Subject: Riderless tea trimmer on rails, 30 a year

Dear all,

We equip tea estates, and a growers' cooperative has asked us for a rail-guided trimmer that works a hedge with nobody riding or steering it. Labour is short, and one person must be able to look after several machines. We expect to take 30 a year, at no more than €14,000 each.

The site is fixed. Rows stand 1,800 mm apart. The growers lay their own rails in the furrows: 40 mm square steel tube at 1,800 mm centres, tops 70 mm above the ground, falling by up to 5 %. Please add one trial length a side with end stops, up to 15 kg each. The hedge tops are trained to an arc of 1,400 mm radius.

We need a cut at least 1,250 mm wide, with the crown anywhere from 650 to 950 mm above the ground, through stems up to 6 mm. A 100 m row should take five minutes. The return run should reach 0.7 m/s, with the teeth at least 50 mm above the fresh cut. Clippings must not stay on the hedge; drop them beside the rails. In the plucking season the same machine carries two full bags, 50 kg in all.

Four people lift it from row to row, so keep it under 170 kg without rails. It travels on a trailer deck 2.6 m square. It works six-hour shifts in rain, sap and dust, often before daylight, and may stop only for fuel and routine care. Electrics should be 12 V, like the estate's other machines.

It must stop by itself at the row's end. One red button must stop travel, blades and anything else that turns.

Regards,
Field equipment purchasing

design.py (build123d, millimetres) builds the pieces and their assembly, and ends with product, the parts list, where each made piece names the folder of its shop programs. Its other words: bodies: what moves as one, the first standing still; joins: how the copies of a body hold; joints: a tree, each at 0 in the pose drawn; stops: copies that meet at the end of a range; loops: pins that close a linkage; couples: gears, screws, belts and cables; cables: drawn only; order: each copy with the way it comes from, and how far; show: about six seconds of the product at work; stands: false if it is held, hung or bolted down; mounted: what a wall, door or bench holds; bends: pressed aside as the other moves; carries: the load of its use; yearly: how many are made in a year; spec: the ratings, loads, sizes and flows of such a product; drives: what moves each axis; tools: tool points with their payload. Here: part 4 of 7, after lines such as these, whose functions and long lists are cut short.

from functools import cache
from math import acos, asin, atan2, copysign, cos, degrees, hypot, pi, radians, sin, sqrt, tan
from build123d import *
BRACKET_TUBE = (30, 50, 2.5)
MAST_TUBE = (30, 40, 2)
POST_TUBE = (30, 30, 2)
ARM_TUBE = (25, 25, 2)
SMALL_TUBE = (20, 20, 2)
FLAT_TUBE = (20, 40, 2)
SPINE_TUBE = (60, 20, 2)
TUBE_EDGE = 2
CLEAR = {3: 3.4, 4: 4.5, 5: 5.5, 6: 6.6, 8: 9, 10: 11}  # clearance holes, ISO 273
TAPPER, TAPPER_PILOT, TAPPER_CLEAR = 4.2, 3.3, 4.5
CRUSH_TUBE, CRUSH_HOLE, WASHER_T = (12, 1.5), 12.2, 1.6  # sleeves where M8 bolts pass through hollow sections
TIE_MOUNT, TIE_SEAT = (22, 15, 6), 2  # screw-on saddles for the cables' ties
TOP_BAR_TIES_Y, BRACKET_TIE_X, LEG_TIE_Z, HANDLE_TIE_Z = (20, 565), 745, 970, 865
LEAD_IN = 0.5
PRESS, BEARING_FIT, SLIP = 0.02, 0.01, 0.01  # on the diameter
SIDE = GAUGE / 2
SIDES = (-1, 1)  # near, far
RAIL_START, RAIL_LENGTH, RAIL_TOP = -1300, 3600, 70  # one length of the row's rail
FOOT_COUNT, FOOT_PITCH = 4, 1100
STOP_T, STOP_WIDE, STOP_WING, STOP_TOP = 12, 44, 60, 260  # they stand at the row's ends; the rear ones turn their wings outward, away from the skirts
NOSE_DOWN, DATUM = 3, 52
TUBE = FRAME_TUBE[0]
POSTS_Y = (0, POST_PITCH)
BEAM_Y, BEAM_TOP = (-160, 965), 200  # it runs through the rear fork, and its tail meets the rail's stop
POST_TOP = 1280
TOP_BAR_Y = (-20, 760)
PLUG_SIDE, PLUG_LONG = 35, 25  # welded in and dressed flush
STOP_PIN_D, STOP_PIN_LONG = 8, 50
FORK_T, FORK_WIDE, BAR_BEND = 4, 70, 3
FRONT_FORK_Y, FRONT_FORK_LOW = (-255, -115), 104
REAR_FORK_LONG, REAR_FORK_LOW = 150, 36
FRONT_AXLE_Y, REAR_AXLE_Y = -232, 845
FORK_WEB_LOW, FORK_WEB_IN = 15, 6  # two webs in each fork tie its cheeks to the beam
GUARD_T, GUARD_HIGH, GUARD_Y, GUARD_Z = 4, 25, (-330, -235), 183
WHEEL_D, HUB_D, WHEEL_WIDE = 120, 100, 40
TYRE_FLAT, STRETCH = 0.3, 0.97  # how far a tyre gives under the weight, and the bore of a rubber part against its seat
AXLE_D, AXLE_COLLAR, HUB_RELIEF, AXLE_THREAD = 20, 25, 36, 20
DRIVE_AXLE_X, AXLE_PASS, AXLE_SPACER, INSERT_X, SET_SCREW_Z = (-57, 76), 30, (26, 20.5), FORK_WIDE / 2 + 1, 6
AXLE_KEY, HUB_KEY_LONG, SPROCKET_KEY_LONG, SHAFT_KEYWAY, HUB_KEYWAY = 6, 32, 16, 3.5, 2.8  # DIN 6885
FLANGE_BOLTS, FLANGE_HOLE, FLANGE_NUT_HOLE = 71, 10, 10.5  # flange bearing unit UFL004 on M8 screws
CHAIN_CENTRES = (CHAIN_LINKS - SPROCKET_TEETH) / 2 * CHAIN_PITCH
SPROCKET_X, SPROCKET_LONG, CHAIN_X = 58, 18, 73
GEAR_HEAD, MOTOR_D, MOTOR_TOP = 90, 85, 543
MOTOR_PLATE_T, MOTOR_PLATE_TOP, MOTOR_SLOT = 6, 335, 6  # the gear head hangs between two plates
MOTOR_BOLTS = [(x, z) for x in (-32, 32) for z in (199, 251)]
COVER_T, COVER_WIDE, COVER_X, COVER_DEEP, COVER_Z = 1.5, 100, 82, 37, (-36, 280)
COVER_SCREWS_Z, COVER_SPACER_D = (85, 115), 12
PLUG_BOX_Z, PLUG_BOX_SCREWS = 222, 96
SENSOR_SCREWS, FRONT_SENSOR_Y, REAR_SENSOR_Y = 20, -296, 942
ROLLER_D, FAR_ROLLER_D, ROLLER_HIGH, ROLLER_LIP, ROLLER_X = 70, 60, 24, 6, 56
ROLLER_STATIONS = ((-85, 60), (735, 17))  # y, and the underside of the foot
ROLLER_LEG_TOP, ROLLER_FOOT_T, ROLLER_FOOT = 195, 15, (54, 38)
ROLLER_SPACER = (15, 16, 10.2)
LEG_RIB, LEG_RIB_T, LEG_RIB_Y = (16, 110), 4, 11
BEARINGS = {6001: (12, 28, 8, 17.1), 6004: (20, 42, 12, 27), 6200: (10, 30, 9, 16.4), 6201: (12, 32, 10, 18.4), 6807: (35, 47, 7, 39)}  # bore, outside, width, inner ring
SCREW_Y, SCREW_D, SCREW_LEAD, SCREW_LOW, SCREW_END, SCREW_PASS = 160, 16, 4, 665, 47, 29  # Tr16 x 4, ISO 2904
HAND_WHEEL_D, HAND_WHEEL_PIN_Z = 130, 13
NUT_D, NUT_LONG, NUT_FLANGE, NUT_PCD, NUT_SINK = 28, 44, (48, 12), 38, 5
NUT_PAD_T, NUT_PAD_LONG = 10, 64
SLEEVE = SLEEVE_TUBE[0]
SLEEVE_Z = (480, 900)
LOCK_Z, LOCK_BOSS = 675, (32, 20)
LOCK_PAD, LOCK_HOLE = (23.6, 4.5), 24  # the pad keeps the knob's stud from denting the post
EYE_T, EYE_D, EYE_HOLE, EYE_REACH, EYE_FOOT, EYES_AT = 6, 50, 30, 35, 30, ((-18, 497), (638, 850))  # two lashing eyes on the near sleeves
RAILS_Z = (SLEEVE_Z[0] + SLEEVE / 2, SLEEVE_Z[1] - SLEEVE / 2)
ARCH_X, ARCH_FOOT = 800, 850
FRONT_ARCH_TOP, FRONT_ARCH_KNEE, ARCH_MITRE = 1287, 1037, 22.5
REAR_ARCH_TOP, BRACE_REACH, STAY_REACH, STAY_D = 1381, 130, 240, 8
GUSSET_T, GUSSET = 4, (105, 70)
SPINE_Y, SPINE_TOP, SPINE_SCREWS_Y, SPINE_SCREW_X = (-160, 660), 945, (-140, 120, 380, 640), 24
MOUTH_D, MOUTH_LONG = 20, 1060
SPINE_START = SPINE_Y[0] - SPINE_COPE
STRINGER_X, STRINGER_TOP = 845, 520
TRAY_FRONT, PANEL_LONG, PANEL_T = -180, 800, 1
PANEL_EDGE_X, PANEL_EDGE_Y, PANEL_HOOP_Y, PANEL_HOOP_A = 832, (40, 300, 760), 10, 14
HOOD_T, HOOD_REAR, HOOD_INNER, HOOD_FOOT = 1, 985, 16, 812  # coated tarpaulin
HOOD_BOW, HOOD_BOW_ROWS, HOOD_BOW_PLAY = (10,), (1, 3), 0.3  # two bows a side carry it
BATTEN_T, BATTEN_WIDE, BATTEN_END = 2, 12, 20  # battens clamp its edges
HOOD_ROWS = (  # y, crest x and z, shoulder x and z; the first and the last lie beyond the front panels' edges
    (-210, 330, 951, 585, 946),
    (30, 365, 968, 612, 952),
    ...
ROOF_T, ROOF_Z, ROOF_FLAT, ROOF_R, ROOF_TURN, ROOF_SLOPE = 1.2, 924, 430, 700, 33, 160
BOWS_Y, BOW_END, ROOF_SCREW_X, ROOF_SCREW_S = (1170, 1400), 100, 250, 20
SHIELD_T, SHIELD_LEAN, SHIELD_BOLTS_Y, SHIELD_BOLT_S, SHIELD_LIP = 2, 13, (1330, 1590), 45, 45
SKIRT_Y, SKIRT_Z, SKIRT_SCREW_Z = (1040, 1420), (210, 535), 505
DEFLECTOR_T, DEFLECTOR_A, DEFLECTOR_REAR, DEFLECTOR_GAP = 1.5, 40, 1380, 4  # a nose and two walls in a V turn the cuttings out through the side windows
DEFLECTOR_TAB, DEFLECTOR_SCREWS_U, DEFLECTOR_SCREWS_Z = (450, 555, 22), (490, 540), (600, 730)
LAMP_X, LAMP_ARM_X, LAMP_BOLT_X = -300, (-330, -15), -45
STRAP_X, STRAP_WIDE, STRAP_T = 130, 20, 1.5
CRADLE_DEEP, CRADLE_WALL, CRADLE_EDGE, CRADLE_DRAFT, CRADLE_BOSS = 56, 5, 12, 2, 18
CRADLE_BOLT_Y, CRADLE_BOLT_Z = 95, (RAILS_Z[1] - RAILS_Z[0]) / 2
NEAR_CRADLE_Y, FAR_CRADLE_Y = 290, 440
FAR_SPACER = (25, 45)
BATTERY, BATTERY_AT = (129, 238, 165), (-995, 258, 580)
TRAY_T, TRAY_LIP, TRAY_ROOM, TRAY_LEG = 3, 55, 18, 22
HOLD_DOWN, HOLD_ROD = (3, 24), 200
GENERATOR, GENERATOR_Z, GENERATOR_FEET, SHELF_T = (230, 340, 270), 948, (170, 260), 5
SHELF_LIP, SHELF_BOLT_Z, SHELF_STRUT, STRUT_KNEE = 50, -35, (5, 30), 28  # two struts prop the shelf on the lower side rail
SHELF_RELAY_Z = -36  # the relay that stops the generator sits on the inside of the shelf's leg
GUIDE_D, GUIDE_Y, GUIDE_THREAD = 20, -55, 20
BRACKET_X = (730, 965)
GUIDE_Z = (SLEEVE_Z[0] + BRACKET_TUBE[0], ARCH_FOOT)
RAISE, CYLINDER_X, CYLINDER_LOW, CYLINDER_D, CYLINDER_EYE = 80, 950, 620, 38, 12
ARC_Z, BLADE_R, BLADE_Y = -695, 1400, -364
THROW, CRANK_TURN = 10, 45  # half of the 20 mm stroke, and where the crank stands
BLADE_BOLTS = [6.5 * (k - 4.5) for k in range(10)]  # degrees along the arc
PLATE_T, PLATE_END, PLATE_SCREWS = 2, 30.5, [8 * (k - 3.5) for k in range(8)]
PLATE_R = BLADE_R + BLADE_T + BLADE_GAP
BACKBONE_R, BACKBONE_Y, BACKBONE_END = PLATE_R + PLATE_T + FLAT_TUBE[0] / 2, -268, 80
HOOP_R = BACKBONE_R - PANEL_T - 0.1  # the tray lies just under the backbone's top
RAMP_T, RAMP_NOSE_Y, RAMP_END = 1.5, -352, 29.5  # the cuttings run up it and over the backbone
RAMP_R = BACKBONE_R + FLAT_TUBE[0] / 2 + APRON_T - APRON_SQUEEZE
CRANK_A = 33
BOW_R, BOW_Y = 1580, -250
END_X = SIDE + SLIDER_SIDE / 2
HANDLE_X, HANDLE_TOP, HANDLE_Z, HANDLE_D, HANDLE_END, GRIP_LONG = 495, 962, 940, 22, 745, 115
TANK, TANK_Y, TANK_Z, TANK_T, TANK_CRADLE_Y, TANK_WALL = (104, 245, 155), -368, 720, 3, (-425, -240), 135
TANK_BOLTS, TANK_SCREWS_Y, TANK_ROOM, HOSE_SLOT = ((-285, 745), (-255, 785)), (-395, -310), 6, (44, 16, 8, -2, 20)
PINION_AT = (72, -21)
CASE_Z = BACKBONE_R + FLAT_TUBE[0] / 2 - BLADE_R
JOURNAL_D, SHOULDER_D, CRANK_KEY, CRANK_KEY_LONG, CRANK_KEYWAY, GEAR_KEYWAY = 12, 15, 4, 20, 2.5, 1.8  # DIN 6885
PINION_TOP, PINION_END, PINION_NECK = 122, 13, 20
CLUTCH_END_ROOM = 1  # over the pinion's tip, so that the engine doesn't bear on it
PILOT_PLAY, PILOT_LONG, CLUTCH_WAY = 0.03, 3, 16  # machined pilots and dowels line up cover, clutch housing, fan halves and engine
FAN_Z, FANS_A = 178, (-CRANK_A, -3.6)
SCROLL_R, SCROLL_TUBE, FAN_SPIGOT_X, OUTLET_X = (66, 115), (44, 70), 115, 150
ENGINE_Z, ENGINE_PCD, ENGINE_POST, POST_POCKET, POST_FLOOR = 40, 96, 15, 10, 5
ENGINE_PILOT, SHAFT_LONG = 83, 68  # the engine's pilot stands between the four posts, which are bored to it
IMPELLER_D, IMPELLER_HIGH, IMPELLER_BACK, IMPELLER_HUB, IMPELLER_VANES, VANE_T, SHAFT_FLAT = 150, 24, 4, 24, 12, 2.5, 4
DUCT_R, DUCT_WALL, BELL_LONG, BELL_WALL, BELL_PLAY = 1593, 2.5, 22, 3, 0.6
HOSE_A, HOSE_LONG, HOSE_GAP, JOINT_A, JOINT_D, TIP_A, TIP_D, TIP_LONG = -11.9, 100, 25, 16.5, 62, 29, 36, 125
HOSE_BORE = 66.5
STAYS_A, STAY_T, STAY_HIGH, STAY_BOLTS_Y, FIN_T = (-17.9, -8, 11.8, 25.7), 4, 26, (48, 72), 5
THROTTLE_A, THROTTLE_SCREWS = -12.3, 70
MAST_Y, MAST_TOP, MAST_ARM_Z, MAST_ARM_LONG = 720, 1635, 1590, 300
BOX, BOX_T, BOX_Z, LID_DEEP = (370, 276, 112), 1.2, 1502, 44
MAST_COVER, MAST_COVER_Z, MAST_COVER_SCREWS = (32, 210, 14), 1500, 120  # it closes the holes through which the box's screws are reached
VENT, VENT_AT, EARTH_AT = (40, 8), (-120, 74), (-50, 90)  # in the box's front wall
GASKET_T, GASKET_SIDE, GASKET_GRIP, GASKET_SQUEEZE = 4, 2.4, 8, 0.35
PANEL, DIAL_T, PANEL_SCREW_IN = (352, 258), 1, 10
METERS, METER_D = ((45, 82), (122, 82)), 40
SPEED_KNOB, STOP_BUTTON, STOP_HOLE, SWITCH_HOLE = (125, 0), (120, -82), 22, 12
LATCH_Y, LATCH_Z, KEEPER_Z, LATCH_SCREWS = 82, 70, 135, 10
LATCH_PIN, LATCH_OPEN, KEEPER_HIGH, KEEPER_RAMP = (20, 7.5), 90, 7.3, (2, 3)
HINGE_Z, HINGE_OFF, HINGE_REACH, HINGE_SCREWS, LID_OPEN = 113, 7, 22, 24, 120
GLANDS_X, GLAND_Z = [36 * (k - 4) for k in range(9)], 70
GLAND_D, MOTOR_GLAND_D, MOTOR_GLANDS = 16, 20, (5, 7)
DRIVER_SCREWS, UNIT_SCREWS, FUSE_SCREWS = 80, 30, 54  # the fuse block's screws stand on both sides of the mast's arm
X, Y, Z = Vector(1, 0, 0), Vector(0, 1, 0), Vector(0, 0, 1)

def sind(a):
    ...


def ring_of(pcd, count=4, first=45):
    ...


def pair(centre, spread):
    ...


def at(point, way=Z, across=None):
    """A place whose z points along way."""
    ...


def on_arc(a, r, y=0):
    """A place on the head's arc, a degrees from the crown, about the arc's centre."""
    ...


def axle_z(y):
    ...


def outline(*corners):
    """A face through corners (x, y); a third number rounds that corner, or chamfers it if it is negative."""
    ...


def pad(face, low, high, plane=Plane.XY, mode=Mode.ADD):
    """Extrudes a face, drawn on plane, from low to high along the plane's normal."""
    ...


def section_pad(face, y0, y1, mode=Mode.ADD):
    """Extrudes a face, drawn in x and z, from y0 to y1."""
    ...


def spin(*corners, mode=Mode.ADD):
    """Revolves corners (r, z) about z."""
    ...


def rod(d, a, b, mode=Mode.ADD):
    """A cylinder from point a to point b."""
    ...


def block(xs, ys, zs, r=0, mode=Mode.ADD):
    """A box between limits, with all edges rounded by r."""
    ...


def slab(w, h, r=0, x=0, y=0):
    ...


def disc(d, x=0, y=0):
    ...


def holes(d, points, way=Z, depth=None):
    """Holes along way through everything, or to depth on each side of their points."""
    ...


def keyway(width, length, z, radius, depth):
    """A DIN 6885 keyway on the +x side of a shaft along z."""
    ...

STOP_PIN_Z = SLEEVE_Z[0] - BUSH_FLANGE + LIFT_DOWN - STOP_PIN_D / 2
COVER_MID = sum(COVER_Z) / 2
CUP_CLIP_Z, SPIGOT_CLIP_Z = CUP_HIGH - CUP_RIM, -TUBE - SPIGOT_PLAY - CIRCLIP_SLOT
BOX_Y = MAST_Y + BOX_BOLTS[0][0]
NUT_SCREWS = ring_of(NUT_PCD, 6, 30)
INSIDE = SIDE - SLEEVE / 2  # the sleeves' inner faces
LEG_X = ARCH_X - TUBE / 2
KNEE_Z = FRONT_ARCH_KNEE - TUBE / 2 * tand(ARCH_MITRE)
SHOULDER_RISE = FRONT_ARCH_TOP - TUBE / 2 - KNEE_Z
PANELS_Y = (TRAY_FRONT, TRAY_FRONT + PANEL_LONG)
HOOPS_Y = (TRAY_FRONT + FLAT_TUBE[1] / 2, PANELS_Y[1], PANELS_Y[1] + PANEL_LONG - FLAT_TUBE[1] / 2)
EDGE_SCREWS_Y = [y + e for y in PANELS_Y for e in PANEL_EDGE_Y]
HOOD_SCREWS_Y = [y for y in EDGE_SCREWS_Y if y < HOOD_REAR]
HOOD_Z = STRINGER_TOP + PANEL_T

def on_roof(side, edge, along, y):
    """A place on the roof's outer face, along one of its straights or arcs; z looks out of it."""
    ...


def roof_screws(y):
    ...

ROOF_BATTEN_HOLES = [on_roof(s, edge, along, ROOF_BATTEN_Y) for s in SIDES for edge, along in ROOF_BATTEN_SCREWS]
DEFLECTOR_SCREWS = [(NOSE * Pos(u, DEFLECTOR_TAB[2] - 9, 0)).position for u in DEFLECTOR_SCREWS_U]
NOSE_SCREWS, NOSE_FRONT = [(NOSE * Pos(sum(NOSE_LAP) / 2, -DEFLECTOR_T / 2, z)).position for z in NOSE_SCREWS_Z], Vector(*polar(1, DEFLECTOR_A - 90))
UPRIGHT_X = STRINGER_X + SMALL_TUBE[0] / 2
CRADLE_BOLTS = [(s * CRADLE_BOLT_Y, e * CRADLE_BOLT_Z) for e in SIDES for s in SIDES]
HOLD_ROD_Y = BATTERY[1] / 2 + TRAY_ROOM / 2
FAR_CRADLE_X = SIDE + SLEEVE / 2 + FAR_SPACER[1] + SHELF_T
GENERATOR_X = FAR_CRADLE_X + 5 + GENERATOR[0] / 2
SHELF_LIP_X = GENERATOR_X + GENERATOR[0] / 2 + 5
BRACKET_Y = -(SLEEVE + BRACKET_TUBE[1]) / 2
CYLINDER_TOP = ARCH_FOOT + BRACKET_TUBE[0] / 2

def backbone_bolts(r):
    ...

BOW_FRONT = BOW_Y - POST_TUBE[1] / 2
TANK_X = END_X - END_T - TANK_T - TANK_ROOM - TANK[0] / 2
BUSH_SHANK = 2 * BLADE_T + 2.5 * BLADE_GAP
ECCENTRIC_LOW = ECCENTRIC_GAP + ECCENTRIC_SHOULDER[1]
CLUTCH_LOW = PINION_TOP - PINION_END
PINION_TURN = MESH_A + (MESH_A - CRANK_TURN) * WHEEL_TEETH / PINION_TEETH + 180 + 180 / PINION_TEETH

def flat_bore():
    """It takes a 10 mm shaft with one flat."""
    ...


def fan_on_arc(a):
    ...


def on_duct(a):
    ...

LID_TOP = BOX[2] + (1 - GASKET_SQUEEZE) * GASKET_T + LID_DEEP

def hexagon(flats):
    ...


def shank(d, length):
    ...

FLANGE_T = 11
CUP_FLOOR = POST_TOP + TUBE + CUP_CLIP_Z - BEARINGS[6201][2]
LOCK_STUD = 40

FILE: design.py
def make_tie_mount():
    long, wide, high = TIE_MOUNT
    with BuildPart() as p:
        pad(slab(long, wide, 3), 0, high)
        block((-5, 5), (-wide, wide), (TIE_SEAT, high), mode=Mode.SUBTRACT)
        block((-long, long), (-4, 4), (TIE_SEAT, high - 1.5), mode=Mode.SUBTRACT)
        holes(TAPPER_CLEAR, [(0, 0, 0)])
    return p.part


def make_cylinder_rod():
    """About its lower eye."""
    span = CYLINDER_TOP - CYLINDER_LOW
    with BuildPart() as p:
        rod(14, (0, 0, 13), (0, 0, span - 45 - RAISE))
        section_pad(slab(14, 24, 3, 0, 3), -CYLINDER_EYE / 2, CYLINDER_EYE / 2)
        holes(6.2, [(0, 0, 0)], Y)
    return p.part


def make_grip():
    with BuildPart() as p:
        spin((STRETCH * HANDLE_D / 2, 0), (15, 0, 2), (15, GRIP_LONG - 8), (17, GRIP_LONG - 6), (17, GRIP_LONG + 4, 3), (0, GRIP_LONG + 4), (0, GRIP_LONG), (STRETCH * HANDLE_D / 2, GRIP_LONG))
    return p.part


def make_head_plug():
    with BuildPart() as p:
        pad(slab(PLUG_SIDE, PLUG_SIDE, 1), -10, 0)
        pad(slab(TUBE, TUBE, TUBE_EDGE), 0, 3)
        spin((0, 3), (15, 3), (15, 22), (13, 24), (13, 58), (8, 78), (0, 78))
    return p.part

def make_tank():
    w, l, h = TANK
    with BuildPart() as p:
        block((-w / 2, w / 2), (-l / 2, l / 2), (0, h), 18)
        rod(36, (0, 10, h - 2), (0, 10, h + 8))
        holes(6, [(0, y - TANK_Y, 0) for y in TANK_SCREWS_Y], depth=12)
    return p.part


def make_tank_cap():
    h = TANK[2]
    with BuildPart() as p:
        rod(50, (0, 10, h + 2), (0, 10, h + 24))
        holes(7, [(x, y + 10, 0) for x, y in ring_of(54, 10)])
        rod(36, (0, 10, h), (0, 10, h + 8), Mode.SUBTRACT)
    return p.part


def make_engine():
    """About its flange; the cylinder lies along +y, carburettor at -x, silencer at +x."""
    with BuildPart() as p:
        spin((0, 0), (55, 0), (55, 10), (41, 10), (41, 58), (50, 62), (50, 95, 3), (0, 95))
        block((-19, 19), (30, 112), (22, 60))
        for k in range(8):  # cooling fins
            block((-30, 30), (52 + 7 * k, 55 + 7 * k), (12, 72))
        rod(18, (-100, 62, 48), (0, 62, 48))
        block((-88, -56), (44, 80), (30, 72), 3)
        block((36, 100), (5, 100), (16, 76), 8)
        rod(16, (0, 62, 45), (40, 62, 45))
        spin((37, 0), (37, -PILOT_LONG), ((ENGINE_PILOT - PILOT_PLAY) / 2, -PILOT_LONG, -LEAD_IN), ((ENGINE_PILOT - PILOT_PLAY) / 2, 0))
        block((-66, -36), (-26, 0), (46, 72), 3)  # the governor, with its lever and its link to the carburettor
        block((-80, -56), (-17, -9), (72, 75))
        rod(3, (-76, -13, 73), (-76, 46, 70))
        rod(15.1, (0, 0, 0), (0, 0, 30), Mode.SUBTRACT)
        rod(30.1, (0, 0, 20), (0, 0, 40), Mode.SUBTRACT)
        holes(5, [(x, y, 0) for x, y in ring_of(ENGINE_PCD)], depth=10)
    return p.part


def make_engine_shroud():
    with BuildPart() as p:
        pad(outline((-52, 10, 4), (54, 10), (54, -18, 8), (112, -18, 14), (112, 128, 22), (-52, 128, 22)), 24, 112)
        fillet(p.edges().group_by(Axis.Z)[-1], 3)
        pad(outline((-49, 0), (33, 0), (33, -2), (57, -2), (57, -15, 5), (109, -15, 11), (109, 125, 19), (-49, 125, 19)), 20, 109, mode=Mode.SUBTRACT)
        rod(100, (0, 0, 0), (0, 0, 120), Mode.SUBTRACT)
        rod(24, (-60, 62, 50), (-40, 62, 50), Mode.SUBTRACT)
        for k in range(9):  # louvres
            block((-32 + 9 * k, -27 + 9 * k), (66, 114), (105, 115), mode=Mode.SUBTRACT)
        block((62, 96), (35, 100), (105, 115), mode=Mode.SUBTRACT)
    return p.part


def make_recoil_starter():
    with BuildPart() as p:
        spin((0, 95), (49, 95), (47, 104), (45, 142, 10), (0, 142))
        rod(12, (-30, -20, 122), (-62, -36, 122))
        rod(13, (-52, -58, 122), (-73, -16, 122))
    return p.part


def make_air_cleaner():
    with BuildPart() as p:
        block((-158, -100), (5, 95), (22, 98), 7)
        block((-134, -131), (3, 97), (20, 100))
    return p.part


def make_engine_switch():
    with BuildPart() as p:
        spin((0, 0), (9, 0), (9, 3), (7, 3), (7, 9, 2), (0, 9))
    return p.part


def make_primer():
    with BuildPart() as p:
        spin((0, 0), (9, 0), (9, 14, 7), (0, 14))
    return p.part


IMPELLER_SEAT = (1 - IMPELLER_HIGH / 2 - ENGINE_Z, IMPELLER_HIGH / 2 - ENGINE_Z)


def make_engine_shaft():
    """Below the impeller's keyed seat it steps down to a thread, which runs out to its end."""
    r, (low, hub) = (JOURNAL_D - SLIP) / 2, IMPELLER_SEAT
    with BuildPart() as p:
        spin((0, -SHAFT_LONG), (5, -SHAFT_LONG, -1), (5, low), (r, low, -LEAD_IN), (r, hub), (7.5, hub), (7.5, 20.1), (15, 20.1), (15, 39.9), (0, 39.9))
        keyway(CRANK_KEY, CRANK_KEY_LONG, sum(IMPELLER_SEAT) / 2, JOURNAL_D / 2, CRANK_KEYWAY)
    return p.part


CLUTCH_LONG, CLUTCH_THREAD = FAN_Z - IMPELLER_HIGH / 2 - CLUTCH_LOW, 20


def make_clutch():
    """Its hub is screwed on the engine's shaft, and clamps the impeller. Its drum runs on that hub, and slides over the pinion's flat."""
    with BuildPart() as p:
        spin((0, 0), (9, 0), (9, 14), (26, 14, 2), (26, 38), (23, 38), (23, 36), (9, 36), (9, CLUTCH_LONG), (0, CLUTCH_LONG))
        pad(Rot(0, 0, PINION_TURN) * flat_bore(), 0, PINION_END + CLUTCH_END_ROOM, mode=Mode.SUBTRACT)
        spin((0, 0), (6.5, 0), (3.5, 3), (0, 3), mode=Mode.SUBTRACT)
        holes(10, [(0, 0, CLUTCH_LONG)], depth=CLUTCH_THREAD)
    return p.part


def make_grease_nipple():
    with BuildPart() as p:
        shank(6, 5)
        pad(hexagon(7), 0, 4)
        spin((0, 4), (2, 4), (2, 7), (3.2, 9), (2, 12), (0, 12))
    return p.part


def make_hose():
    with BuildPart() as p:
        bore, r, half = HOSE_BORE / 2, SCROLL_TUBE[1] / 2 + 3, HOSE_LONG / 2 - 2
        spin((bore, -half), (r, -half), (r, half), (bore, half))
    return p.part


def make_band_clamp(spigot):
    r = (spigot + BELL_PLAY) / 2 + BELL_WALL
    with BuildPart() as p:
        spin((r, -5), (r + 0.8, -5), (r + 0.8, 5), (r, 5))
        rod(9, (r + 4.8, -12, 0), (r + 4.8, 12, 0))
    return p.part


def make_throttle_motor():
    """On its foot, which lies on z = 0; its axis runs along x."""
    with BuildPart() as p:
        pad(slab(THROTTLE_SCREWS + 18, 24, 4), 0, 3)
        block((-22, 22), (-10, 34), (3, 40))
        rod(44, (-10, 30, 55), (95, 30, 55))
        holes(CLEAR[6], [(s * THROTTLE_SCREWS / 2, 0, 0) for s in SIDES], depth=4)
    return p.part


def make_throttle_gear():
    with BuildPart() as p:
        rod(42, (-70, 30, 55), (-10, 30, 55))
        rod(26, (-88, 30, 55), (-70, 30, 55))
        block((-22, 22), (-10, 34), (3, 40), mode=Mode.SUBTRACT)
    return p.part


def make_ignition_relay():
    """Behind the bow, on the throttle actuator's screws; a second one stops the generator."""
    with BuildPart() as p:
        pad(slab(THROTTLE_SCREWS + 18, 24, 4), 0, WASHER_T)
        pad(slab(48, 24, 3), 0, 22)
        holes(CLEAR[6], [(s * THROTTLE_SCREWS / 2, 0, 0) for s in SIDES])
    return p.part


def make_gland():
    with BuildPart() as p:
        rod(GLAND_D, (0, 0, -8), (0, 0, 0))
        pad(hexagon(19), 0, 3.5)
        spin((0, 3.5), (7.6, 3.5), (7.6, 5.5), (10.6, 5.5), (10.6, 19), (7.6, 25), (0, 25))
        holes(10, [(0, 0, 0)])
    return p.part


MOTOR_GLAND_THREAD, MOTOR_CABLE_D = 12, 13


def make_motor_gland():
    with BuildPart() as p:
        shank(MOTOR_GLAND_D, MOTOR_GLAND_THREAD)
        pad(hexagon(25), 0, 4)
        spin((0, 4), (10, 4), (10, 6), (13, 6), (13, 22), (10, 28), (0, 28))
        holes(MOTOR_CABLE_D + 0.5, [(0, 0, 0)])
    return p.part


PANEL_GRIP, OPERATOR_THREAD = BOX_T + DIAL_T, 12


def make_toggle_switch():
    with BuildPart() as p:
        block((-8, 8), (-14, 14), (-PANEL_GRIP - 20, -PANEL_GRIP), 1)
        rod(SWITCH_HOLE, (0, 0, -PANEL_GRIP), (0, 0, 9))
        with Locations(Pos(0, 0, 6) * Rot(7, 0, 0)):
            add(Solid.revolve(Plane.XZ * outline((0, 0), (2, 0), (3, 21, 2.5), (0, 21)), 360, Axis.Z))
    return p.part


def make_push_button():
    with BuildPart() as p:
        spin((0, -22), (5, -22), (5, -OPERATOR_THREAD), (SWITCH_HOLE / 2, -OPERATOR_THREAD), (SWITCH_HOLE / 2, 0), (9, 0), (9, 5, 1), (5.5, 5), (5.5, 10, 2), (0, 10))
    return p.part


def make_stop_button():
    with BuildPart() as p:
        spin((0, -40), (10, -40), (10, -OPERATOR_THREAD), (STOP_HOLE / 2, -OPERATOR_THREAD), (STOP_HOLE / 2, 0), (14, 0), (14, 8), (9, 8), (9, 16), (20, 16), (20, 26, 6), (0, 28))
    return p.part


def make_speed_knob():
    with BuildPart() as p:
        spin((0, -30), (10, -30), (10, -OPERATOR_THREAD), (STOP_HOLE / 2, -OPERATOR_THREAD), (STOP_HOLE / 2, 0), (15, 0), (15, 3), (11, 5), (10, 18, 2), (0, 18))
    return p.part


def make_meter():
    r = METER_D / 2
    with BuildPart() as p:
        spin((0, -24), (r, -24), (r, -PANEL_GRIP - 5), (r + 0.6, -PANEL_GRIP), (r, -PANEL_GRIP), (r, 0), (0, 0))
        pad(slab(48, 48, 3), 0, 9)
        pad(slab(40, 26, 2, 0, 6), 8, 9, mode=Mode.SUBTRACT)
    return p.part


def make_vent():
    """On the box's wall; two barbs snap behind it."""
    long, wide = VENT
    with BuildPart() as p:
        pad(slab(long + 6, wide + 6, 3), 0, 2.5)
        pad(slab(long, wide, 2), -6, 0)
        pad(outline((-wide / 2, -6), (wide / 2, -6), (wide / 2 + 0.6, -BOX_T), (-wide / 2 - 0.6, -BOX_T)), -long / 4, long / 4, Plane.YZ)
        pad(slab(long - 2, wide - 2, 1), -6, 0, mode=Mode.SUBTRACT)
        for k in range(6):  # louvres over the membrane
            pad(slab(4, wide, 1, 6 * (k - 2.5)), 1, 2.5, mode=Mode.SUBTRACT)
    return p.part


def make_lid_gasket():
    """Its steel core clips it to the rim of the box, which ends at z = 0."""
    ring = lambda out, r: slab(BOX[0] + 2 * out, BOX[1] + 2 * out, r)
    with BuildPart() as p:
        pad(ring(GASKET_SIDE, 2), -GASKET_GRIP, GASKET_T)
        pad(ring(0, 0), -GASKET_GRIP, 0, mode=Mode.SUBTRACT)
        pad(ring(-BOX_T, 0), -GASKET_GRIP, 0)
        pad(ring(-BOX_T - GASKET_SIDE, 0), -GASKET_GRIP, GASKET_T, mode=Mode.SUBTRACT)
    return p.part


def make_latch():
    """On the box's wall; +x points at the lid."""
    x, z = LATCH_PIN
    with BuildPart() as p:
        pad(slab(40, 22, 3, 10), 0, 2)
        block((x - 8, x + 6), (-9, 9), (2, 13))
        block((x - 2.5, x + 6), (-7, 7), (2, 13), mode=Mode.SUBTRACT)
        rod(2.5, (x, -7, z), (x, 7, z))
        holes(TAPPER_CLEAR, [(*q, 0) for q in pair((0, 0), LATCH_SCREWS)])
    return p.part


def make_latch_lever():
    """It snaps past centre and draws the keeper in; its toggle link is left out."""
    (x, z), hook = LATCH_PIN, KEEPER_Z - LATCH_Z - 8
    with BuildPart() as p:
        section_pad(outline((x - 2.4, z - 2.5, 2.4), (hook - 14, z - 2.5), (hook - 10, z), (hook, z), (hook, 2.5), (hook + 3, 2.5), (hook + 3, z + 2.5, 2), (x - 2.4, z + 2.5, 2.4)), -6.8, 6.8)
        holes(2.6, [(x, 0, z)], Y)
    return p.part


def make_latch_keeper():
    """The lever's hook slides down its ramp and draws the lid onto the gasket."""
    draw, drop = KEEPER_RAMP
    with BuildPart() as p:
        pad(slab(26, 20, 3, -2), 0, 2)
        section_pad(outline((-15, 2), (-8, 2), (-8, KEEPER_HIGH - drop), (-8 - draw, KEEPER_HIGH), (-15, KEEPER_HIGH)), -7, 7)
        holes(TAPPER_CLEAR, [(x, y, 0) for x, y in pair((0, 0), LATCH_SCREWS)])
    return p.part


def hinge_leaf(side, knuckles):
    """About the hinge's axis, y; it is cranked over the gasket. +x points at the lid."""
    pad(slab(20, 40, 3, side * 20), -HINGE_OFF, 2 - HINGE_OFF)
    block(sorted((side * 10, side * 13)), (-17, 17), (2 - HINGE_OFF, 0))
    for ys in knuckles:
        block(sorted((0, side * 13)), ys, (-3, 0))
        section_pad(disc(8), *ys)
    holes(TAPPER_CLEAR, [(*q, 0) for q in pair((side * HINGE_REACH, 0), HINGE_SCREWS)])


def make_box_hinge():
    with BuildPart() as p:
        hinge_leaf(-1, ((-17, -7), (7, 17)))
        section_pad(disc(4), -7, 7)
    return p.part


def make_lid_hinge():
    with BuildPart() as p:
        hinge_leaf(1, ((-6.8, 6.8),))
        section_pad(Rot(0, 0, 180 - LID_OPEN) * slab(12, 3, 0, 6.5, -1.5), -6.8, 6.8)  # the lug stops the open lid
        holes(4.1, [(0, 0, 0)], Y)
    return p.part


def box_unit(w, l, h, spread, fins=0):
    with BuildPart() as p:
        pad(slab(w, l, 2), 0, h)
        for k in range(fins):
            block((w * ((k + 0.75) / (fins + 0.5) - 0.5) - 2, w * ((k + 0.75) / (fins + 0.5) - 0.5) + 2), (-l / 2, l / 2 - 25), (h - 14, h), mode=Mode.SUBTRACT)
        holes(4, [(0, s * spread / 2, 0) for s in SIDES], depth=10)
    return p.part


def make_travel_driver():
    return box_unit(70, 100, 40, DRIVER_SCREWS, 7)


def make_cylinder_driver():
    return box_unit(55, 50, 28, UNIT_SCREWS, 5)


def make_contactor():
    return box_unit(45, 50, 55, UNIT_SCREWS)


def make_breaker():
    return box_unit(40, 50, 45, UNIT_SCREWS)


def make_terminals():
    return box_unit(80, 44, 25, UNIT_SCREWS, 8)


def make_fuse_block():
    return box_unit(100, 64, 35, FUSE_SCREWS, 3)


def make_pendant():
    with BuildPart() as p:
        block((-20, 20), (-26, 26), (-90, 0), 5)
        for z in (-28, -60):
            rod(16, (-23, 0, z), (-19, 0, z))
    return p.part


# Where the copies stand; of a pair, the near one comes first

FRAME = Pos(0, 0, RAIL_TOP) * Rot(NOSE_DOWN, 0, 0) * Pos(0, 0, -DATUM)
ARC = FRAME * Pos(0, 0, ARC_Z)
CRANK = ARC * on_arc(-CRANK_A, BLADE_R, BLADE_Y)
TURNED = CRANK * Rot(0, 0, CRANK_TURN)
ECCENTRICS = [TURNED * Pos(0, s * THROW, s * ECCENTRIC_LOW) * Rot(90 - 90 * s, 0, 0) for s in SIDES]
BLADE_SHIFT = degrees(THROW * sind(CRANK_TURN) / BLADE_R)
SWUNG = [ARC * Rot(0, -s * BLADE_SHIFT, 0) * Pos(0, BLADE_Y, 0) for s in SIDES]  # the lower and the upper blade
FANS = [ARC * fan_on_arc(a) for a in FANS_A]
ENGINES = [fan * Pos(0, 0, ENGINE_Z) for fan in FANS]
DRIVES = [FRAME * Pos(s * SIDE, REAR_AXLE_Y, axle_z(REAR_AXLE_Y)) * Rot(0, 0, 90 - 90 * s) for s in SIDES]
IDLERS = [FRAME * at((s * SIDE, FRONT_AXLE_Y, axle_z(FRONT_AXLE_Y)), X * s, Z) for s in SIDES]
AXLES = [d * at((0, 0, 0), X, Z) for d in DRIVES]
OUTPUTS = [a * Pos(CHAIN_CENTRES, 0, 0) for a in AXLES]
COVERS = [d * at((COVER_X + COVER_T, 0, COVER_MID), -X, -Y) for d in DRIVES]
PLUG_BOXES = [d * at((COVER_X + COVER_T, 0, PLUG_BOX_Z), X, Y) for d in DRIVES]
SENSORS = [FRAME * at((FORK_WIDE / 2 + GUARD_T - SIDE, FRONT_SENSOR_Y, GUARD_Z), X, Y), FRAME * at((-SIDE, REAR_SENSOR_Y, BEAM_TOP - TUBE), -Z, Y)]
ROLLERS = [FRAME * Pos(s * SIDE + e * ROLLER_X, y, z) * Rot(0, 0, 90 - 90 * e) for s in SIDES for y, z in ROLLER_STATIONS for e in SIDES]
ROLLER_SEATS = [r * Pos(0, 0, -ROLLER_SPACER[1] - BEARINGS[6200][2]) for r in ROLLERS]
ROLLER_TOPS = [r * Pos(0, 0, ROLLER_LIP - ROLLER_SPACER[1]) for r in ROLLERS]
SCREWS = [FRAME * Pos(s * SIDE, SCREW_Y, CUP_FLOOR) for s in SIDES]
CRADLES = [FRAME * at((-SIDE - SLEEVE / 2, NEAR_CRADLE_Y, sum(RAILS_Z) / 2), -X, -Y), FRAME * at((FAR_CRADLE_X, FAR_CRADLE_Y, RAILS_Z[1] + CRADLE_BOLT_Z), X, Y)]
BATTERY_FOOT = FRAME * Pos(*BATTERY_AT)
GENERATOR_FOOT = FRAME * Pos(GENERATOR_X, FAR_CRADLE_Y, GENERATOR_Z)
ROOF = FRAME * Pos(0, 0, ROOF_Z)
TANK_FOOT = FRAME * Pos(TANK_X, TANK_Y, TANK_Z)
BOX_BACK = FRAME * at((-SIDE - TUBE / 2 - MAST_TUBE[0], BOX_Y, BOX_Z), -X, -Y)
PANEL_FACE = BOX_BACK * Pos(0, 0, LID_TOP + DIAL_T)
LATCHES = [BOX_BACK * at((BOX[0] / 2, e * LATCH_Y, LATCH_Z), X, Z) for e in SIDES]
HINGES = [BOX_BACK * at((-BOX[0] / 2 - HINGE_OFF, e * LATCH_Y, HINGE_Z), -X, Z) for e in SIDES]
KEEPERS = [latch * Pos(KEEPER_Z - LATCH_Z, 0, 0) for latch in LATCHES]
GLANDS = [BOX_BACK * at((x, -BOX[1] / 2, GLAND_Z), -Y, Z) for x in GLANDS_X]
PLAIN_GLANDS, WIDE_GLANDS = [q for k, q in enumerate(GLANDS) if k not in MOTOR_GLANDS], [GLANDS[k] for k in MOTOR_GLANDS]
STAYS = [ARC * on_duct(a) for a in STAYS_A]
THROTTLE = ARC * on_arc(THROTTLE_A, BOW_R) * at((0, BOW_FRONT, 0), -Y, X)
IGNITION = THROTTLE * at((0, 0, -POST_TUBE[1]), -Z, X)
PINION = CRANK * Pos(*PINION_AT, 0)
FLIP = Rot(180, 0, 0)
STOPS_Y = (RAIL_START, RAIL_START + RAIL_LENGTH)
BRACE_X, BRACE_Z = ARCH_X - TUBE, REAR_ARCH_TOP - TUBE
BLADE_BOLT_AT = [ARC * on_arc(a, PLATE_R - BUSH_SHANK, BLADE_Y) for a in BLADE_BOLTS]
PANEL_TOP = HOOP_R + FLAT_TUBE[0] / 2 + PANEL_T
SHIELD_BOLT_AT = [ROOF * on_roof(s, 4, SHIELD_BOLT_S, y) for s in SIDES for y in SHIELD_BOLTS_Y]
SHIELD_AT = [ROOF * on_roof(s, 4, 0, 0) for s in SIDES]


def on_frame(point, way=Z, across=None):
    return FRAME * at(point, way, across)


def both(x, y, z, way=Z, across=None):
    """A near and a far place, mirrored about the middle of the machine."""
    flip = lambda v, s: v and Vector(s * v.X, v.Y, v.Z)
    return [on_frame((s * x, y, z), flip(way, s), flip(across, s)) for s in SIDES]


def each_side(*pairs):
    """Several pairs of places: all near ones, then all far ones."""
    return [pair[k] for k in range(2) for pair in pairs]


def spread(places, points, z=0, turn=Location()):
    """Points (x, y) at height z on each of places."""
    return [place * Pos(x, y, z) * turn for place in places for x, y in points]


def up(places, z, turn=Location()):
    return spread(places, [(0, 0)], z, turn)


LAMP_BOLTS = [on_frame((x, POSTS_Y[1], BRACE_Z), -Z) for x in (LAMP_X, LAMP_BOLT_X)]
STRUTS_Y = [FAR_CRADLE_Y + s * CRADLE_BOLT_Y for s in SIDES]
SHELF_SEATS = [on_frame((SHELF_LIP_X + SHELF_T, y, GENERATOR_Z + SHELF_BOLT_Z), X) for y in STRUTS_Y]
SHELF_RELAY = on_frame((FAR_CRADLE_X - SHELF_T, FAR_CRADLE_Y, GENERATOR_Z + SHELF_RELAY_Z), -X, Y)
CRADLE_SEATS = spread(CRADLES[:1], CRADLE_BOLTS, -SLEEVE, FLIP) + spread(CRADLES[1:], CRADLE_BOLTS[:2], INSIDE - FAR_CRADLE_X, FLIP) + [on_frame((INSIDE, y, RAILS_Z[0]), -X) for y in STRUTS_Y]
GUIDE_BOLTS = each_side(both(SIDE, GUIDE_Y, SLEEVE_Z[0], -Z), both(SIDE, GUIDE_Y, GUIDE_Z[1] + BRACKET_TUBE[0]))
BACKBONE_SEATS = [ARC * Pos(0, BACKBONE_Y, 0) * q for q in backbone_bolts(BLADE_R + CASE_Z)]
PLATE_SEATS = [ARC * on_arc(a, PLATE_R + PLATE_T, BACKBONE_Y) for a in PLATE_SCREWS]
RAMP_SEATS = [ARC * on_arc(a, RAMP_R + RAMP_T, BACKBONE_Y) for a in PLATE_SCREWS]
THROTTLE_SEATS = spread([THROTTLE], [(s * THROTTLE_SCREWS / 2, 0) for s in SIDES], 0, FLIP)
BRACKETS = [on_frame((s * BRACKET_X[0], BRACKET_Y, CYLINDER_TOP), X * s, Z * -s) for s in SIDES]
LOW_BRACKETS = [on_frame((s * INSIDE, BRACKET_Y, GUIDE_Z[0] - BRACKET_TUBE[0] / 2), X * s, Z * -s) for s in SIDES]
NUTS = both(SIDE, SCREW_Y, SLEEVE_Z[1] + NUT_PAD_T)
TANK_SEATS = [on_frame((END_X, y, z), X) for y, z in TANK_BOLTS]
FORK_LAPS = ((BEAM_Y[0], FRONT_FORK_Y[1]), [REAR_AXLE_Y + s * REAR_FORK_LONG / 2 for s in SIDES])
FLANGE_SEATS = [d * at((e * (FORK_WIDE / 2 + FLANGE_T), s * FLANGE_BOLTS / 2, 0), X * e) for d in DRIVES for e in SIDES for s in SIDES]
MAST_COVER_AT = on_frame((-SIDE - TUBE / 2, MAST_Y, MAST_COVER_Z), X, Y)
TIES = each_side(*[both(SIDE + TUBE / 2, y, POST_TOP + TUBE / 2, X, Z) for y in TOP_BAR_TIES_Y])  # on the frame, the carriage and the head
TIES += both(BRACKET_TIE_X, BRACKET_Y, ARCH_FOOT + BRACKET_TUBE[0], Z, Y) + both(LEG_X, POSTS_Y[0] - TUBE / 2, LEG_TIE_Z, -Y, X) + both(HANDLE_X + TUBE / 2, BOW_Y, HANDLE_TIE_Z, X, Y)

WHERE = {
    # Track
    "Rail": [at((s * SIDE, RAIL_START, RAIL_TOP - TUBE / 2), Y, X) for s in SIDES],
    "Rail foot": [at((s * SIDE, RAIL_START + RAIL_LENGTH / 2 + (k - (FOOT_COUNT - 1) / 2) * FOOT_PITCH, 0), Z, X) for s in SIDES for k in range(FOOT_COUNT)],
    "Rail stop": [at((s * SIDE, y + e * STOP_T / 2, RAIL_TOP - TUBE), Y * -s * e, X * s * e) for s in SIDES for y, e in zip(STOPS_Y, SIDES)],
    # Side frames
    "Beam": [on_frame((s * SIDE, BEAM_Y[0], BEAM_TOP - TUBE / 2), Y, X) for s in SIDES],
    "Beam cap": each_side(*[both(SIDE, y, BEAM_TOP - TUBE / 2, Y * e, X) for y, e in zip(BEAM_Y, SIDES)]),
    "Post": each_side(*[both(SIDE, y, BEAM_TOP) for y in POSTS_Y]),
    "Post plug": each_side(*[both(SIDE, y, POST_TOP - PLUG_LONG) for y in POSTS_Y]),
    "Stop pin": each_side(*[both(SIDE, y - STOP_PIN_LONG / 2, STOP_PIN_Z, Y) for y in POSTS_Y]),
    "Top bar": both(SIDE, TOP_BAR_Y[0], POST_TOP + TUBE / 2, Y, X),
    "Top bar sleeve": each_side(*[both(SIDE, y, POST_TOP) for y in POSTS_Y]),
    "Top bar washer": each_side(*[both(SIDE, y, POST_TOP + TUBE) for y in POSTS_Y]),
    "Top bar bolt": each_side(*[both(SIDE, y, POST_TOP + TUBE + WASHER_T) for y in POSTS_Y]),
    "Top bar cap": each_side(*[both(SIDE, y, POST_TOP + TUBE / 2, Y * e, X) for y, e in zip(TOP_BAR_Y, SIDES)]),
    "Front fork": both(SIDE, FRONT_AXLE_Y, axle_z(FRONT_AXLE_Y)),
    "Rear fork": both(SIDE, REAR_AXLE_Y, axle_z(REAR_AXLE_Y)),
    "Fork web": [on_frame((s * SIDE, y - e * FORK_WEB_IN, BEAM_TOP - TUBE), -Y, X) for s in SIDES for lap in FORK_LAPS for y, e in zip(lap, SIDES)],
    "Wheel guard": [on_frame((s * SIDE, FRONT_SENSOR_Y, GUARD_Z), -Y, X) for s in SIDES],
    "Motor plate": [on_frame((s * SIDE, REAR_AXLE_Y + e * GEAR_HEAD / 2, BEAM_TOP + FORK_T), Y * e, X * -e) for s in SIDES for e in SIDES],
    "Idler hub": IDLERS,
    "Idler axle": IDLERS,
    "Idler bearing inner": each_side(*[up(IDLERS, e * (WHEEL_WIDE / 2 - BEARINGS[6004][2]), Rot(90 - 90 * e, 0, 0)) for e in SIDES]),
    "Idler spacer": each_side(*[up(IDLERS, e * WHEEL_WIDE / 2, Rot(90 - 90 * e, 0, 0)) for e in SIDES]),
    "Axle bolt": each_side(*[up(IDLERS, e * FORK_WIDE / 2, Rot(90 - 90 * e, 0, 0)) for e in SIDES]),
    "Tyre": each_side(IDLERS, AXLES),
    "Drive hub": AXLES,
    "Drive axle": AXLES,
    "Hub key": spread(AXLES, [(AXLE_D / 2 - SHAFT_KEYWAY, 0)]),
    "Sprocket key": spread(each_side(AXLES, OUTPUTS), [(AXLE_D / 2 - SHAFT_KEYWAY, 0)], SPROCKET_X + SPROCKET_LONG / 2),
    "Flange bearing": [d * at((e * FORK_WIDE / 2, 0, 0), X * e, Y) for d in DRIVES for e in SIDES],
    "Axle spacer": [d * at((e * WHEEL_WIDE / 2, 0, 0), X * e) for d in DRIVES for e in SIDES],
    "Flange bearing insert": [d * at((e * INSERT_X, 0, 0), X * e, Y) for d in DRIVES for e in SIDES],
    "Flange washer": FLANGE_SEATS,
    "Flange screw": up(FLANGE_SEATS, WASHER_T),
    "Flange nut": up(FLANGE_SEATS, -FLANGE_T - FORK_T, FLIP),
    "Clinch nut": [d * at((FORK_WIDE / 2 - FORK_T, 0, z), -X) for d in DRIVES for z in COVER_SCREWS_Z],
    "Sprocket": up(each_side(AXLES, OUTPUTS), SPROCKET_X),
    "Set screw": [q * at((AXLE_D / 2 - SHAFT_KEYWAY + AXLE_KEY + 5, 0, SPROCKET_X + SET_SCREW_Z), X) for q in each_side(AXLES, OUTPUTS)],
    "Chain": up(AXLES, CHAIN_X),
    "Gear head": DRIVES,
    "Output shaft": OUTPUTS,
    "Motor screw": [on_frame((s * SIDE + x, REAR_AXLE_Y + e * (GEAR_HEAD / 2 + MOTOR_PLATE_T), axle_z(REAR_AXLE_Y) + z), Y * e) for s in SIDES for e in SIDES for x, z in MOTOR_BOLTS],
    "Chain cover": COVERS,
    "Cover spacer": [d * at((FORK_WIDE / 2, 0, z), X) for d in DRIVES for z in COVER_SCREWS_Z],
    "Cover screw": [d * at((COVER_X + COVER_T, 0, z), X) for d in DRIVES for z in COVER_SCREWS_Z],
    "Plug box": PLUG_BOXES,
    "Plug box screw": spread(PLUG_BOXES, pair((0, 0), PLUG_BOX_SCREWS), 3),
    "End sensor": SENSORS,
    "Sensor screw": spread(SENSORS, [(s * SENSOR_SCREWS / 2, 0) for s in SIDES], 16),
    "Front roller leg": spread(ROLLERS[0:2] + ROLLERS[4:6], [((TUBE + POST_TUBE[0]) / 2 - ROLLER_X, 0)], ROLLER_FOOT_T),
    "Rear roller leg": spread(ROLLERS[2:4] + ROLLERS[6:8], [((TUBE + POST_TUBE[0]) / 2 - ROLLER_X, 0)], ROLLER_FOOT_T),
    "Leg cap": [on_frame((s * SIDE + e * (TUBE + POST_TUBE[0]) / 2, y, ROLLER_LEG_TOP)) for s in SIDES for y, _ in ROLLER_STATIONS for e in SIDES],
    "Roller foot": ROLLERS,
    "Leg rib": [r * at((TUBE / 2 + POST_TUBE[0] - ROLLER_X, s * LEG_RIB_Y, ROLLER_FOOT_T), -Y, X) for r in ROLLERS for s in SIDES],
    "Roller spacer": up(ROLLERS, -ROLLER_SPACER[1]),
    "Near roller": ROLLER_TOPS[:4],
    "Far roller": ROLLER_TOPS[4:],
    "Roller bearing inner": ROLLER_SEATS,
    "Circlip": up(ROLLER_SEATS, 0, FLIP),
    "Roller screw": up(ROLLER_SEATS, 0, FLIP),
    "Bearing cup": both(SIDE, SCREW_Y, POST_TOP + TUBE),
    "Cup clip": both(SIDE, SCREW_Y, POST_TOP + TUBE + CUP_CLIP_Z),
    "Spigot clip": both(SIDE, SCREW_Y, POST_TOP + TUBE + SPIGOT_CLIP_Z),
    "Screw bearing inner": SCREWS,
    "Lead screw": SCREWS,
    "Hand wheel": up(SCREWS, BEARINGS[6201][2]),
    "Hand wheel pin": [s * at((-15, 0, BEARINGS[6201][2] + HAND_WHEEL_PIN_Z), X) for s in SCREWS],
    "Mast": [on_frame((-SIDE - (TUBE + MAST_TUBE[0]) / 2, MAST_Y, POST_TOP))],
    "Mast arm": [on_frame((-SIDE - (TUBE + MAST_TUBE[0]) / 2, MAST_Y + MAST_TUBE[1] / 2, MAST_ARM_Z), Y, X)],
    "Mast cap": [on_frame((-SIDE - (TUBE + MAST_TUBE[0]) / 2, MAST_Y, MAST_TOP)), on_frame((-SIDE - (TUBE + MAST_TUBE[0]) / 2, MAST_Y + MAST_TUBE[1] / 2 + MAST_ARM_LONG, MAST_ARM_Z), Y, X)],
    "Mast cover": [MAST_COVER_AT],
    "Mast cover screw": spread([MAST_COVER_AT], pair((0, 0), MAST_COVER_SCREWS), MAST_COVER[2]),
    "Tie mount": TIES,
    "Tie screw": up(TIES, TIE_SEAT),
    # Carriage
    "Front sleeve": both(SIDE, POSTS_Y[0], SLEEVE_Z[0], Z, X),
    "Rear sleeve": both(SIDE, POSTS_Y[1], SLEEVE_Z[0]),
    "Sleeve bush": each_side(*[both(SIDE, y, z, Z * e) for y in POSTS_Y for z, e in zip(SLEEVE_Z, SIDES)]),

    "Lashing eye": [on_frame((-SIDE - SLEEVE / 2, y, z), Y, -X) for y, z in EYES_AT],
    "Lock boss": both(SIDE + SLEEVE / 2, POSTS_Y[0], LOCK_Z, X),
    "Lock pad": both(SIDE + TUBE / 2, POSTS_Y[0], LOCK_Z, X),
    "Lock knob": both(SIDE + TUBE / 2 + LOCK_PAD[1] + LOCK_STUD, POSTS_Y[0], LOCK_Z, X),
    "Side rail": [on_frame((s * SIDE, SLEEVE / 2, z), Y, X) for s in SIDES for z in RAILS_Z],
    "Nut pad": up(NUTS, -NUT_PAD_T),
    "Lead nut": NUTS,
    "Nut screw": spread(NUTS, NUT_SCREWS, NUT_FLANGE[1] - NUT_SINK),
    "Arch link": each_side(*[both(ARCH_X, y, ARCH_FOOT + TUBE / 2, X, Z) for y in POSTS_Y]),
    "Front arch leg": both(LEG_X, POSTS_Y[0], ARCH_FOOT, Z, X),
    "Arch shoulder": both(LEG_X, POSTS_Y[0], KNEE_Z, Z - X, Z + X),
    "Front arch bar": [on_frame((SHOULDER_RISE - LEG_X, POSTS_Y[0], FRONT_ARCH_TOP - TUBE / 2), X, Z)],
    "Arch gusset": [on_frame((s * (LEG_X - 12), -(TUBE + GUSSET_T) / 2, ARCH_FOOT + BRACKET_TUBE[0] + 2), Y * -s, X * s) for s in SIDES],
    "Post saddle": [on_frame((0, POSTS_Y[0], FRONT_ARCH_TOP - TUBE))],
    "Rear arch leg": both(LEG_X, POSTS_Y[1], ARCH_FOOT),
    "Rear arch bar": [on_frame((-ARCH_X, POSTS_Y[1], REAR_ARCH_TOP - TUBE / 2), X, Z)],
    "Arch cap": both(ARCH_X, POSTS_Y[1], REAR_ARCH_TOP - TUBE / 2, X, Z),
    "Cable strap": [on_frame((STRAP_X, POSTS_Y[1], REAR_ARCH_TOP - TUBE / 2), X, Y)],
    "Arch brace": both(BRACE_X, POSTS_Y[1], BRACE_Z - BRACE_REACH, Z - X, Z + X),
    "Arch stay": [on_frame((POST_TUBE[0] / 2, POSTS_Y[1], BRACE_Z - STAY_REACH), Z + X, Z - X)],
    "Front hanger": [on_frame((0, POSTS_Y[0], SPINE_TOP))],
    "Rear hanger": [on_frame((0, POSTS_Y[1], SPINE_TOP))],
    "Spine": [on_frame((0, SPINE_START, SPINE_TOP - SPINE_TUBE[1] / 2), Y, X)],
    "Spine cap": [on_frame((0, SPINE_Y[1], SPINE_TOP - SPINE_TUBE[1] / 2), Y, X)],
    "Mouth bar cap": both(MOUTH_LONG / 2, SPINE_Y[0] - MOUTH_D / 2, SPINE_TOP - MOUTH_D / 2, X),
    "Mouth bar": [on_frame((-MOUTH_LONG / 2, SPINE_Y[0] - MOUTH_D / 2, SPINE_TOP - MOUTH_D / 2), X)],
    "Stringer stub": each_side(*[both(STRINGER_X, y, STRINGER_TOP - TUBE / 2, X, Z) for y in POSTS_Y]),
    "Stringer": both(STRINGER_X - TUBE / 2, TRAY_FRONT, STRINGER_TOP - TUBE / 2, Y, X),
    "Stringer cap": each_side(*[both(STRINGER_X - TUBE / 2, y, STRINGER_TOP - TUBE / 2, Y * e, X) for y, e in zip((TRAY_FRONT, TRAY_FRONT + 2 * PANEL_LONG), SIDES)]),
    "Hoop": [ARC * Pos(0, y, HOOP_R) for y in HOOPS_Y],
    "Tray panel": [ARC * Pos(0, y, HOOP_R) for y in PANELS_Y],
    "Tray screw": [ARC * on_arc(s * PANEL_HOOP_A, PANEL_TOP, y + e) for y in PANELS_Y for e in (PANEL_HOOP_Y, PANEL_LONG - PANEL_HOOP_Y) for s in SIDES] + both(PANEL_EDGE_X, EDGE_SCREWS_Y[-1], HOOD_Z),
    **{f"{name} hood bow": both(0, HOOD_ROWS[row][0], HOOD_Z, Z, X) for name, row in zip(("Front", "Rear"), HOOD_BOW_ROWS)},
    "Near hood": [on_frame((0, 0, HOOD_Z))],
    "Far hood": [on_frame((0, 0, HOOD_Z))],
    "Near hood tail": [on_frame((0, 0, HOOD_Z))],
    "Far hood tail": [on_frame((0, 0, HOOD_Z))],
    "Edge batten": both(PANEL_EDGE_X, 0, HOOD_Z + HOOD_T),
    "Spine batten": both(SPINE_SCREW_X, 0, SPINE_TOP + HOOD_T),
    "Hood screw": each_side(*[both(x, y, z + HOOD_T + BATTEN_T) for x, ys, z in ((PANEL_EDGE_X, HOOD_SCREWS_Y, HOOD_Z), (SPINE_SCREW_X, SPINE_SCREWS_Y, SPINE_TOP)) for y in ys]),
    "Upright": each_side(*[both(UPRIGHT_X, y, STRINGER_TOP - TUBE, Z, X) for y in BOWS_Y]),
    "Roof bow": [ROOF * Pos(0, y, 0) for y in BOWS_Y],
    "Roof": [ROOF],
    "Roof screw": [ROOF * q for y in BOWS_Y for q in roof_screws(y)],
    "Roof batten": [ROOF],
    "Batten screw": up([ROOF * q for q in ROOF_BATTEN_HOLES], HOOD_T + BATTEN_T),
    "Batten nut": up([ROOF * q for q in ROOF_BATTEN_HOLES], -ROOF_T, FLIP),
    "Deflector nose": [FRAME],
    "Nose screw": each_side(*[both(*q, NOSE_FRONT) for q in NOSE_SCREWS]),
    "Near deflector": [FRAME],
    "Far deflector": [FRAME],
    "Deflector screw": each_side(*[both(q.X, q.Y, ROOF_Z + ROOF_T) for q in DEFLECTOR_SCREWS], *[both(STRINGER_X - DEFLECTOR_T, BOWS_Y[1], z, -X) for z in DEFLECTOR_SCREWS_Z]),
    "Skirt": [on_frame((s * (UPRIGHT_X + (SMALL_TUBE[0] + SHIELD_T) / 2), sum(SKIRT_Y) / 2, sum(SKIRT_Z) / 2), X, Y) for s in SIDES],
    "Skirt screw": each_side(*[both(UPRIGHT_X + SMALL_TUBE[0] / 2 + SHIELD_T, y, SKIRT_SCREW_Z, X) for y in BOWS_Y]),
    "Near shield": SHIELD_AT[:1],
    "Far shield": SHIELD_AT[1:],
    "Shield bolt": up(SHIELD_BOLT_AT, SHIELD_T + 1.6),
    "Shield washer": up(SHIELD_BOLT_AT, SHIELD_T),
    "Shield nut": up(SHIELD_BOLT_AT, -ROOF_T, FLIP),
    "Lamp arm": [on_frame((LAMP_ARM_X[0], POSTS_Y[1], REAR_ARCH_TOP + ARM_TUBE[0] / 2), X, Z)],
    "Lamp arm cap": [on_frame((x, POSTS_Y[1], REAR_ARCH_TOP + ARM_TUBE[0] / 2), X * e, Z) for x, e in zip(LAMP_ARM_X, SIDES)],
    "Lamp": [on_frame((LAMP_X, POSTS_Y[1], REAR_ARCH_TOP + ARM_TUBE[0]))],
    "Lamp sleeve": up(LAMP_BOLTS, 0, FLIP),
    "Lamp washer": LAMP_BOLTS + up(LAMP_BOLTS[1:], -TUBE - ARM_TUBE[0], FLIP),
    "Lamp bolt": up(LAMP_BOLTS[1:], -TUBE - ARM_TUBE[0] - WASHER_T, FLIP),
    "Lamp arm nut": up(LAMP_BOLTS, WASHER_T),
    "Cradle": CRADLES,
    "Near cradle bolt": spread(CRADLES[:1], CRADLE_BOLTS, CRADLE_DEEP),
    "Far cradle bolt": spread(CRADLES[1:], CRADLE_BOLTS[:2], CRADLE_DEEP),
    "Cradle spacer": spread(CRADLES[1:], CRADLE_BOLTS[:2], -SHELF_T - FAR_SPACER[1]),
    "Side rail sleeve": up(CRADLE_SEATS, 0, FLIP),
    "Cradle washer": CRADLE_SEATS[2:],
    "Cradle nut": up(CRADLE_SEATS[:2], TRAY_T) + up(CRADLE_SEATS[2:], WASHER_T) + up(SHELF_SEATS, -SHELF_T - SHELF_STRUT[0], FLIP),
    "Battery tray": up([BATTERY_FOOT], -TRAY_T),
    "Battery": [BATTERY_FOOT],
    "Terminal boot": spread([BATTERY_FOOT], [(-38, -95)], BATTERY[2]),
    "Hold-down": up([BATTERY_FOOT], BATTERY[2]),
    "Hold-down rod": spread([BATTERY_FOOT], pair((0, 0), 2 * HOLD_ROD_Y), HOLD_ROD - 15),
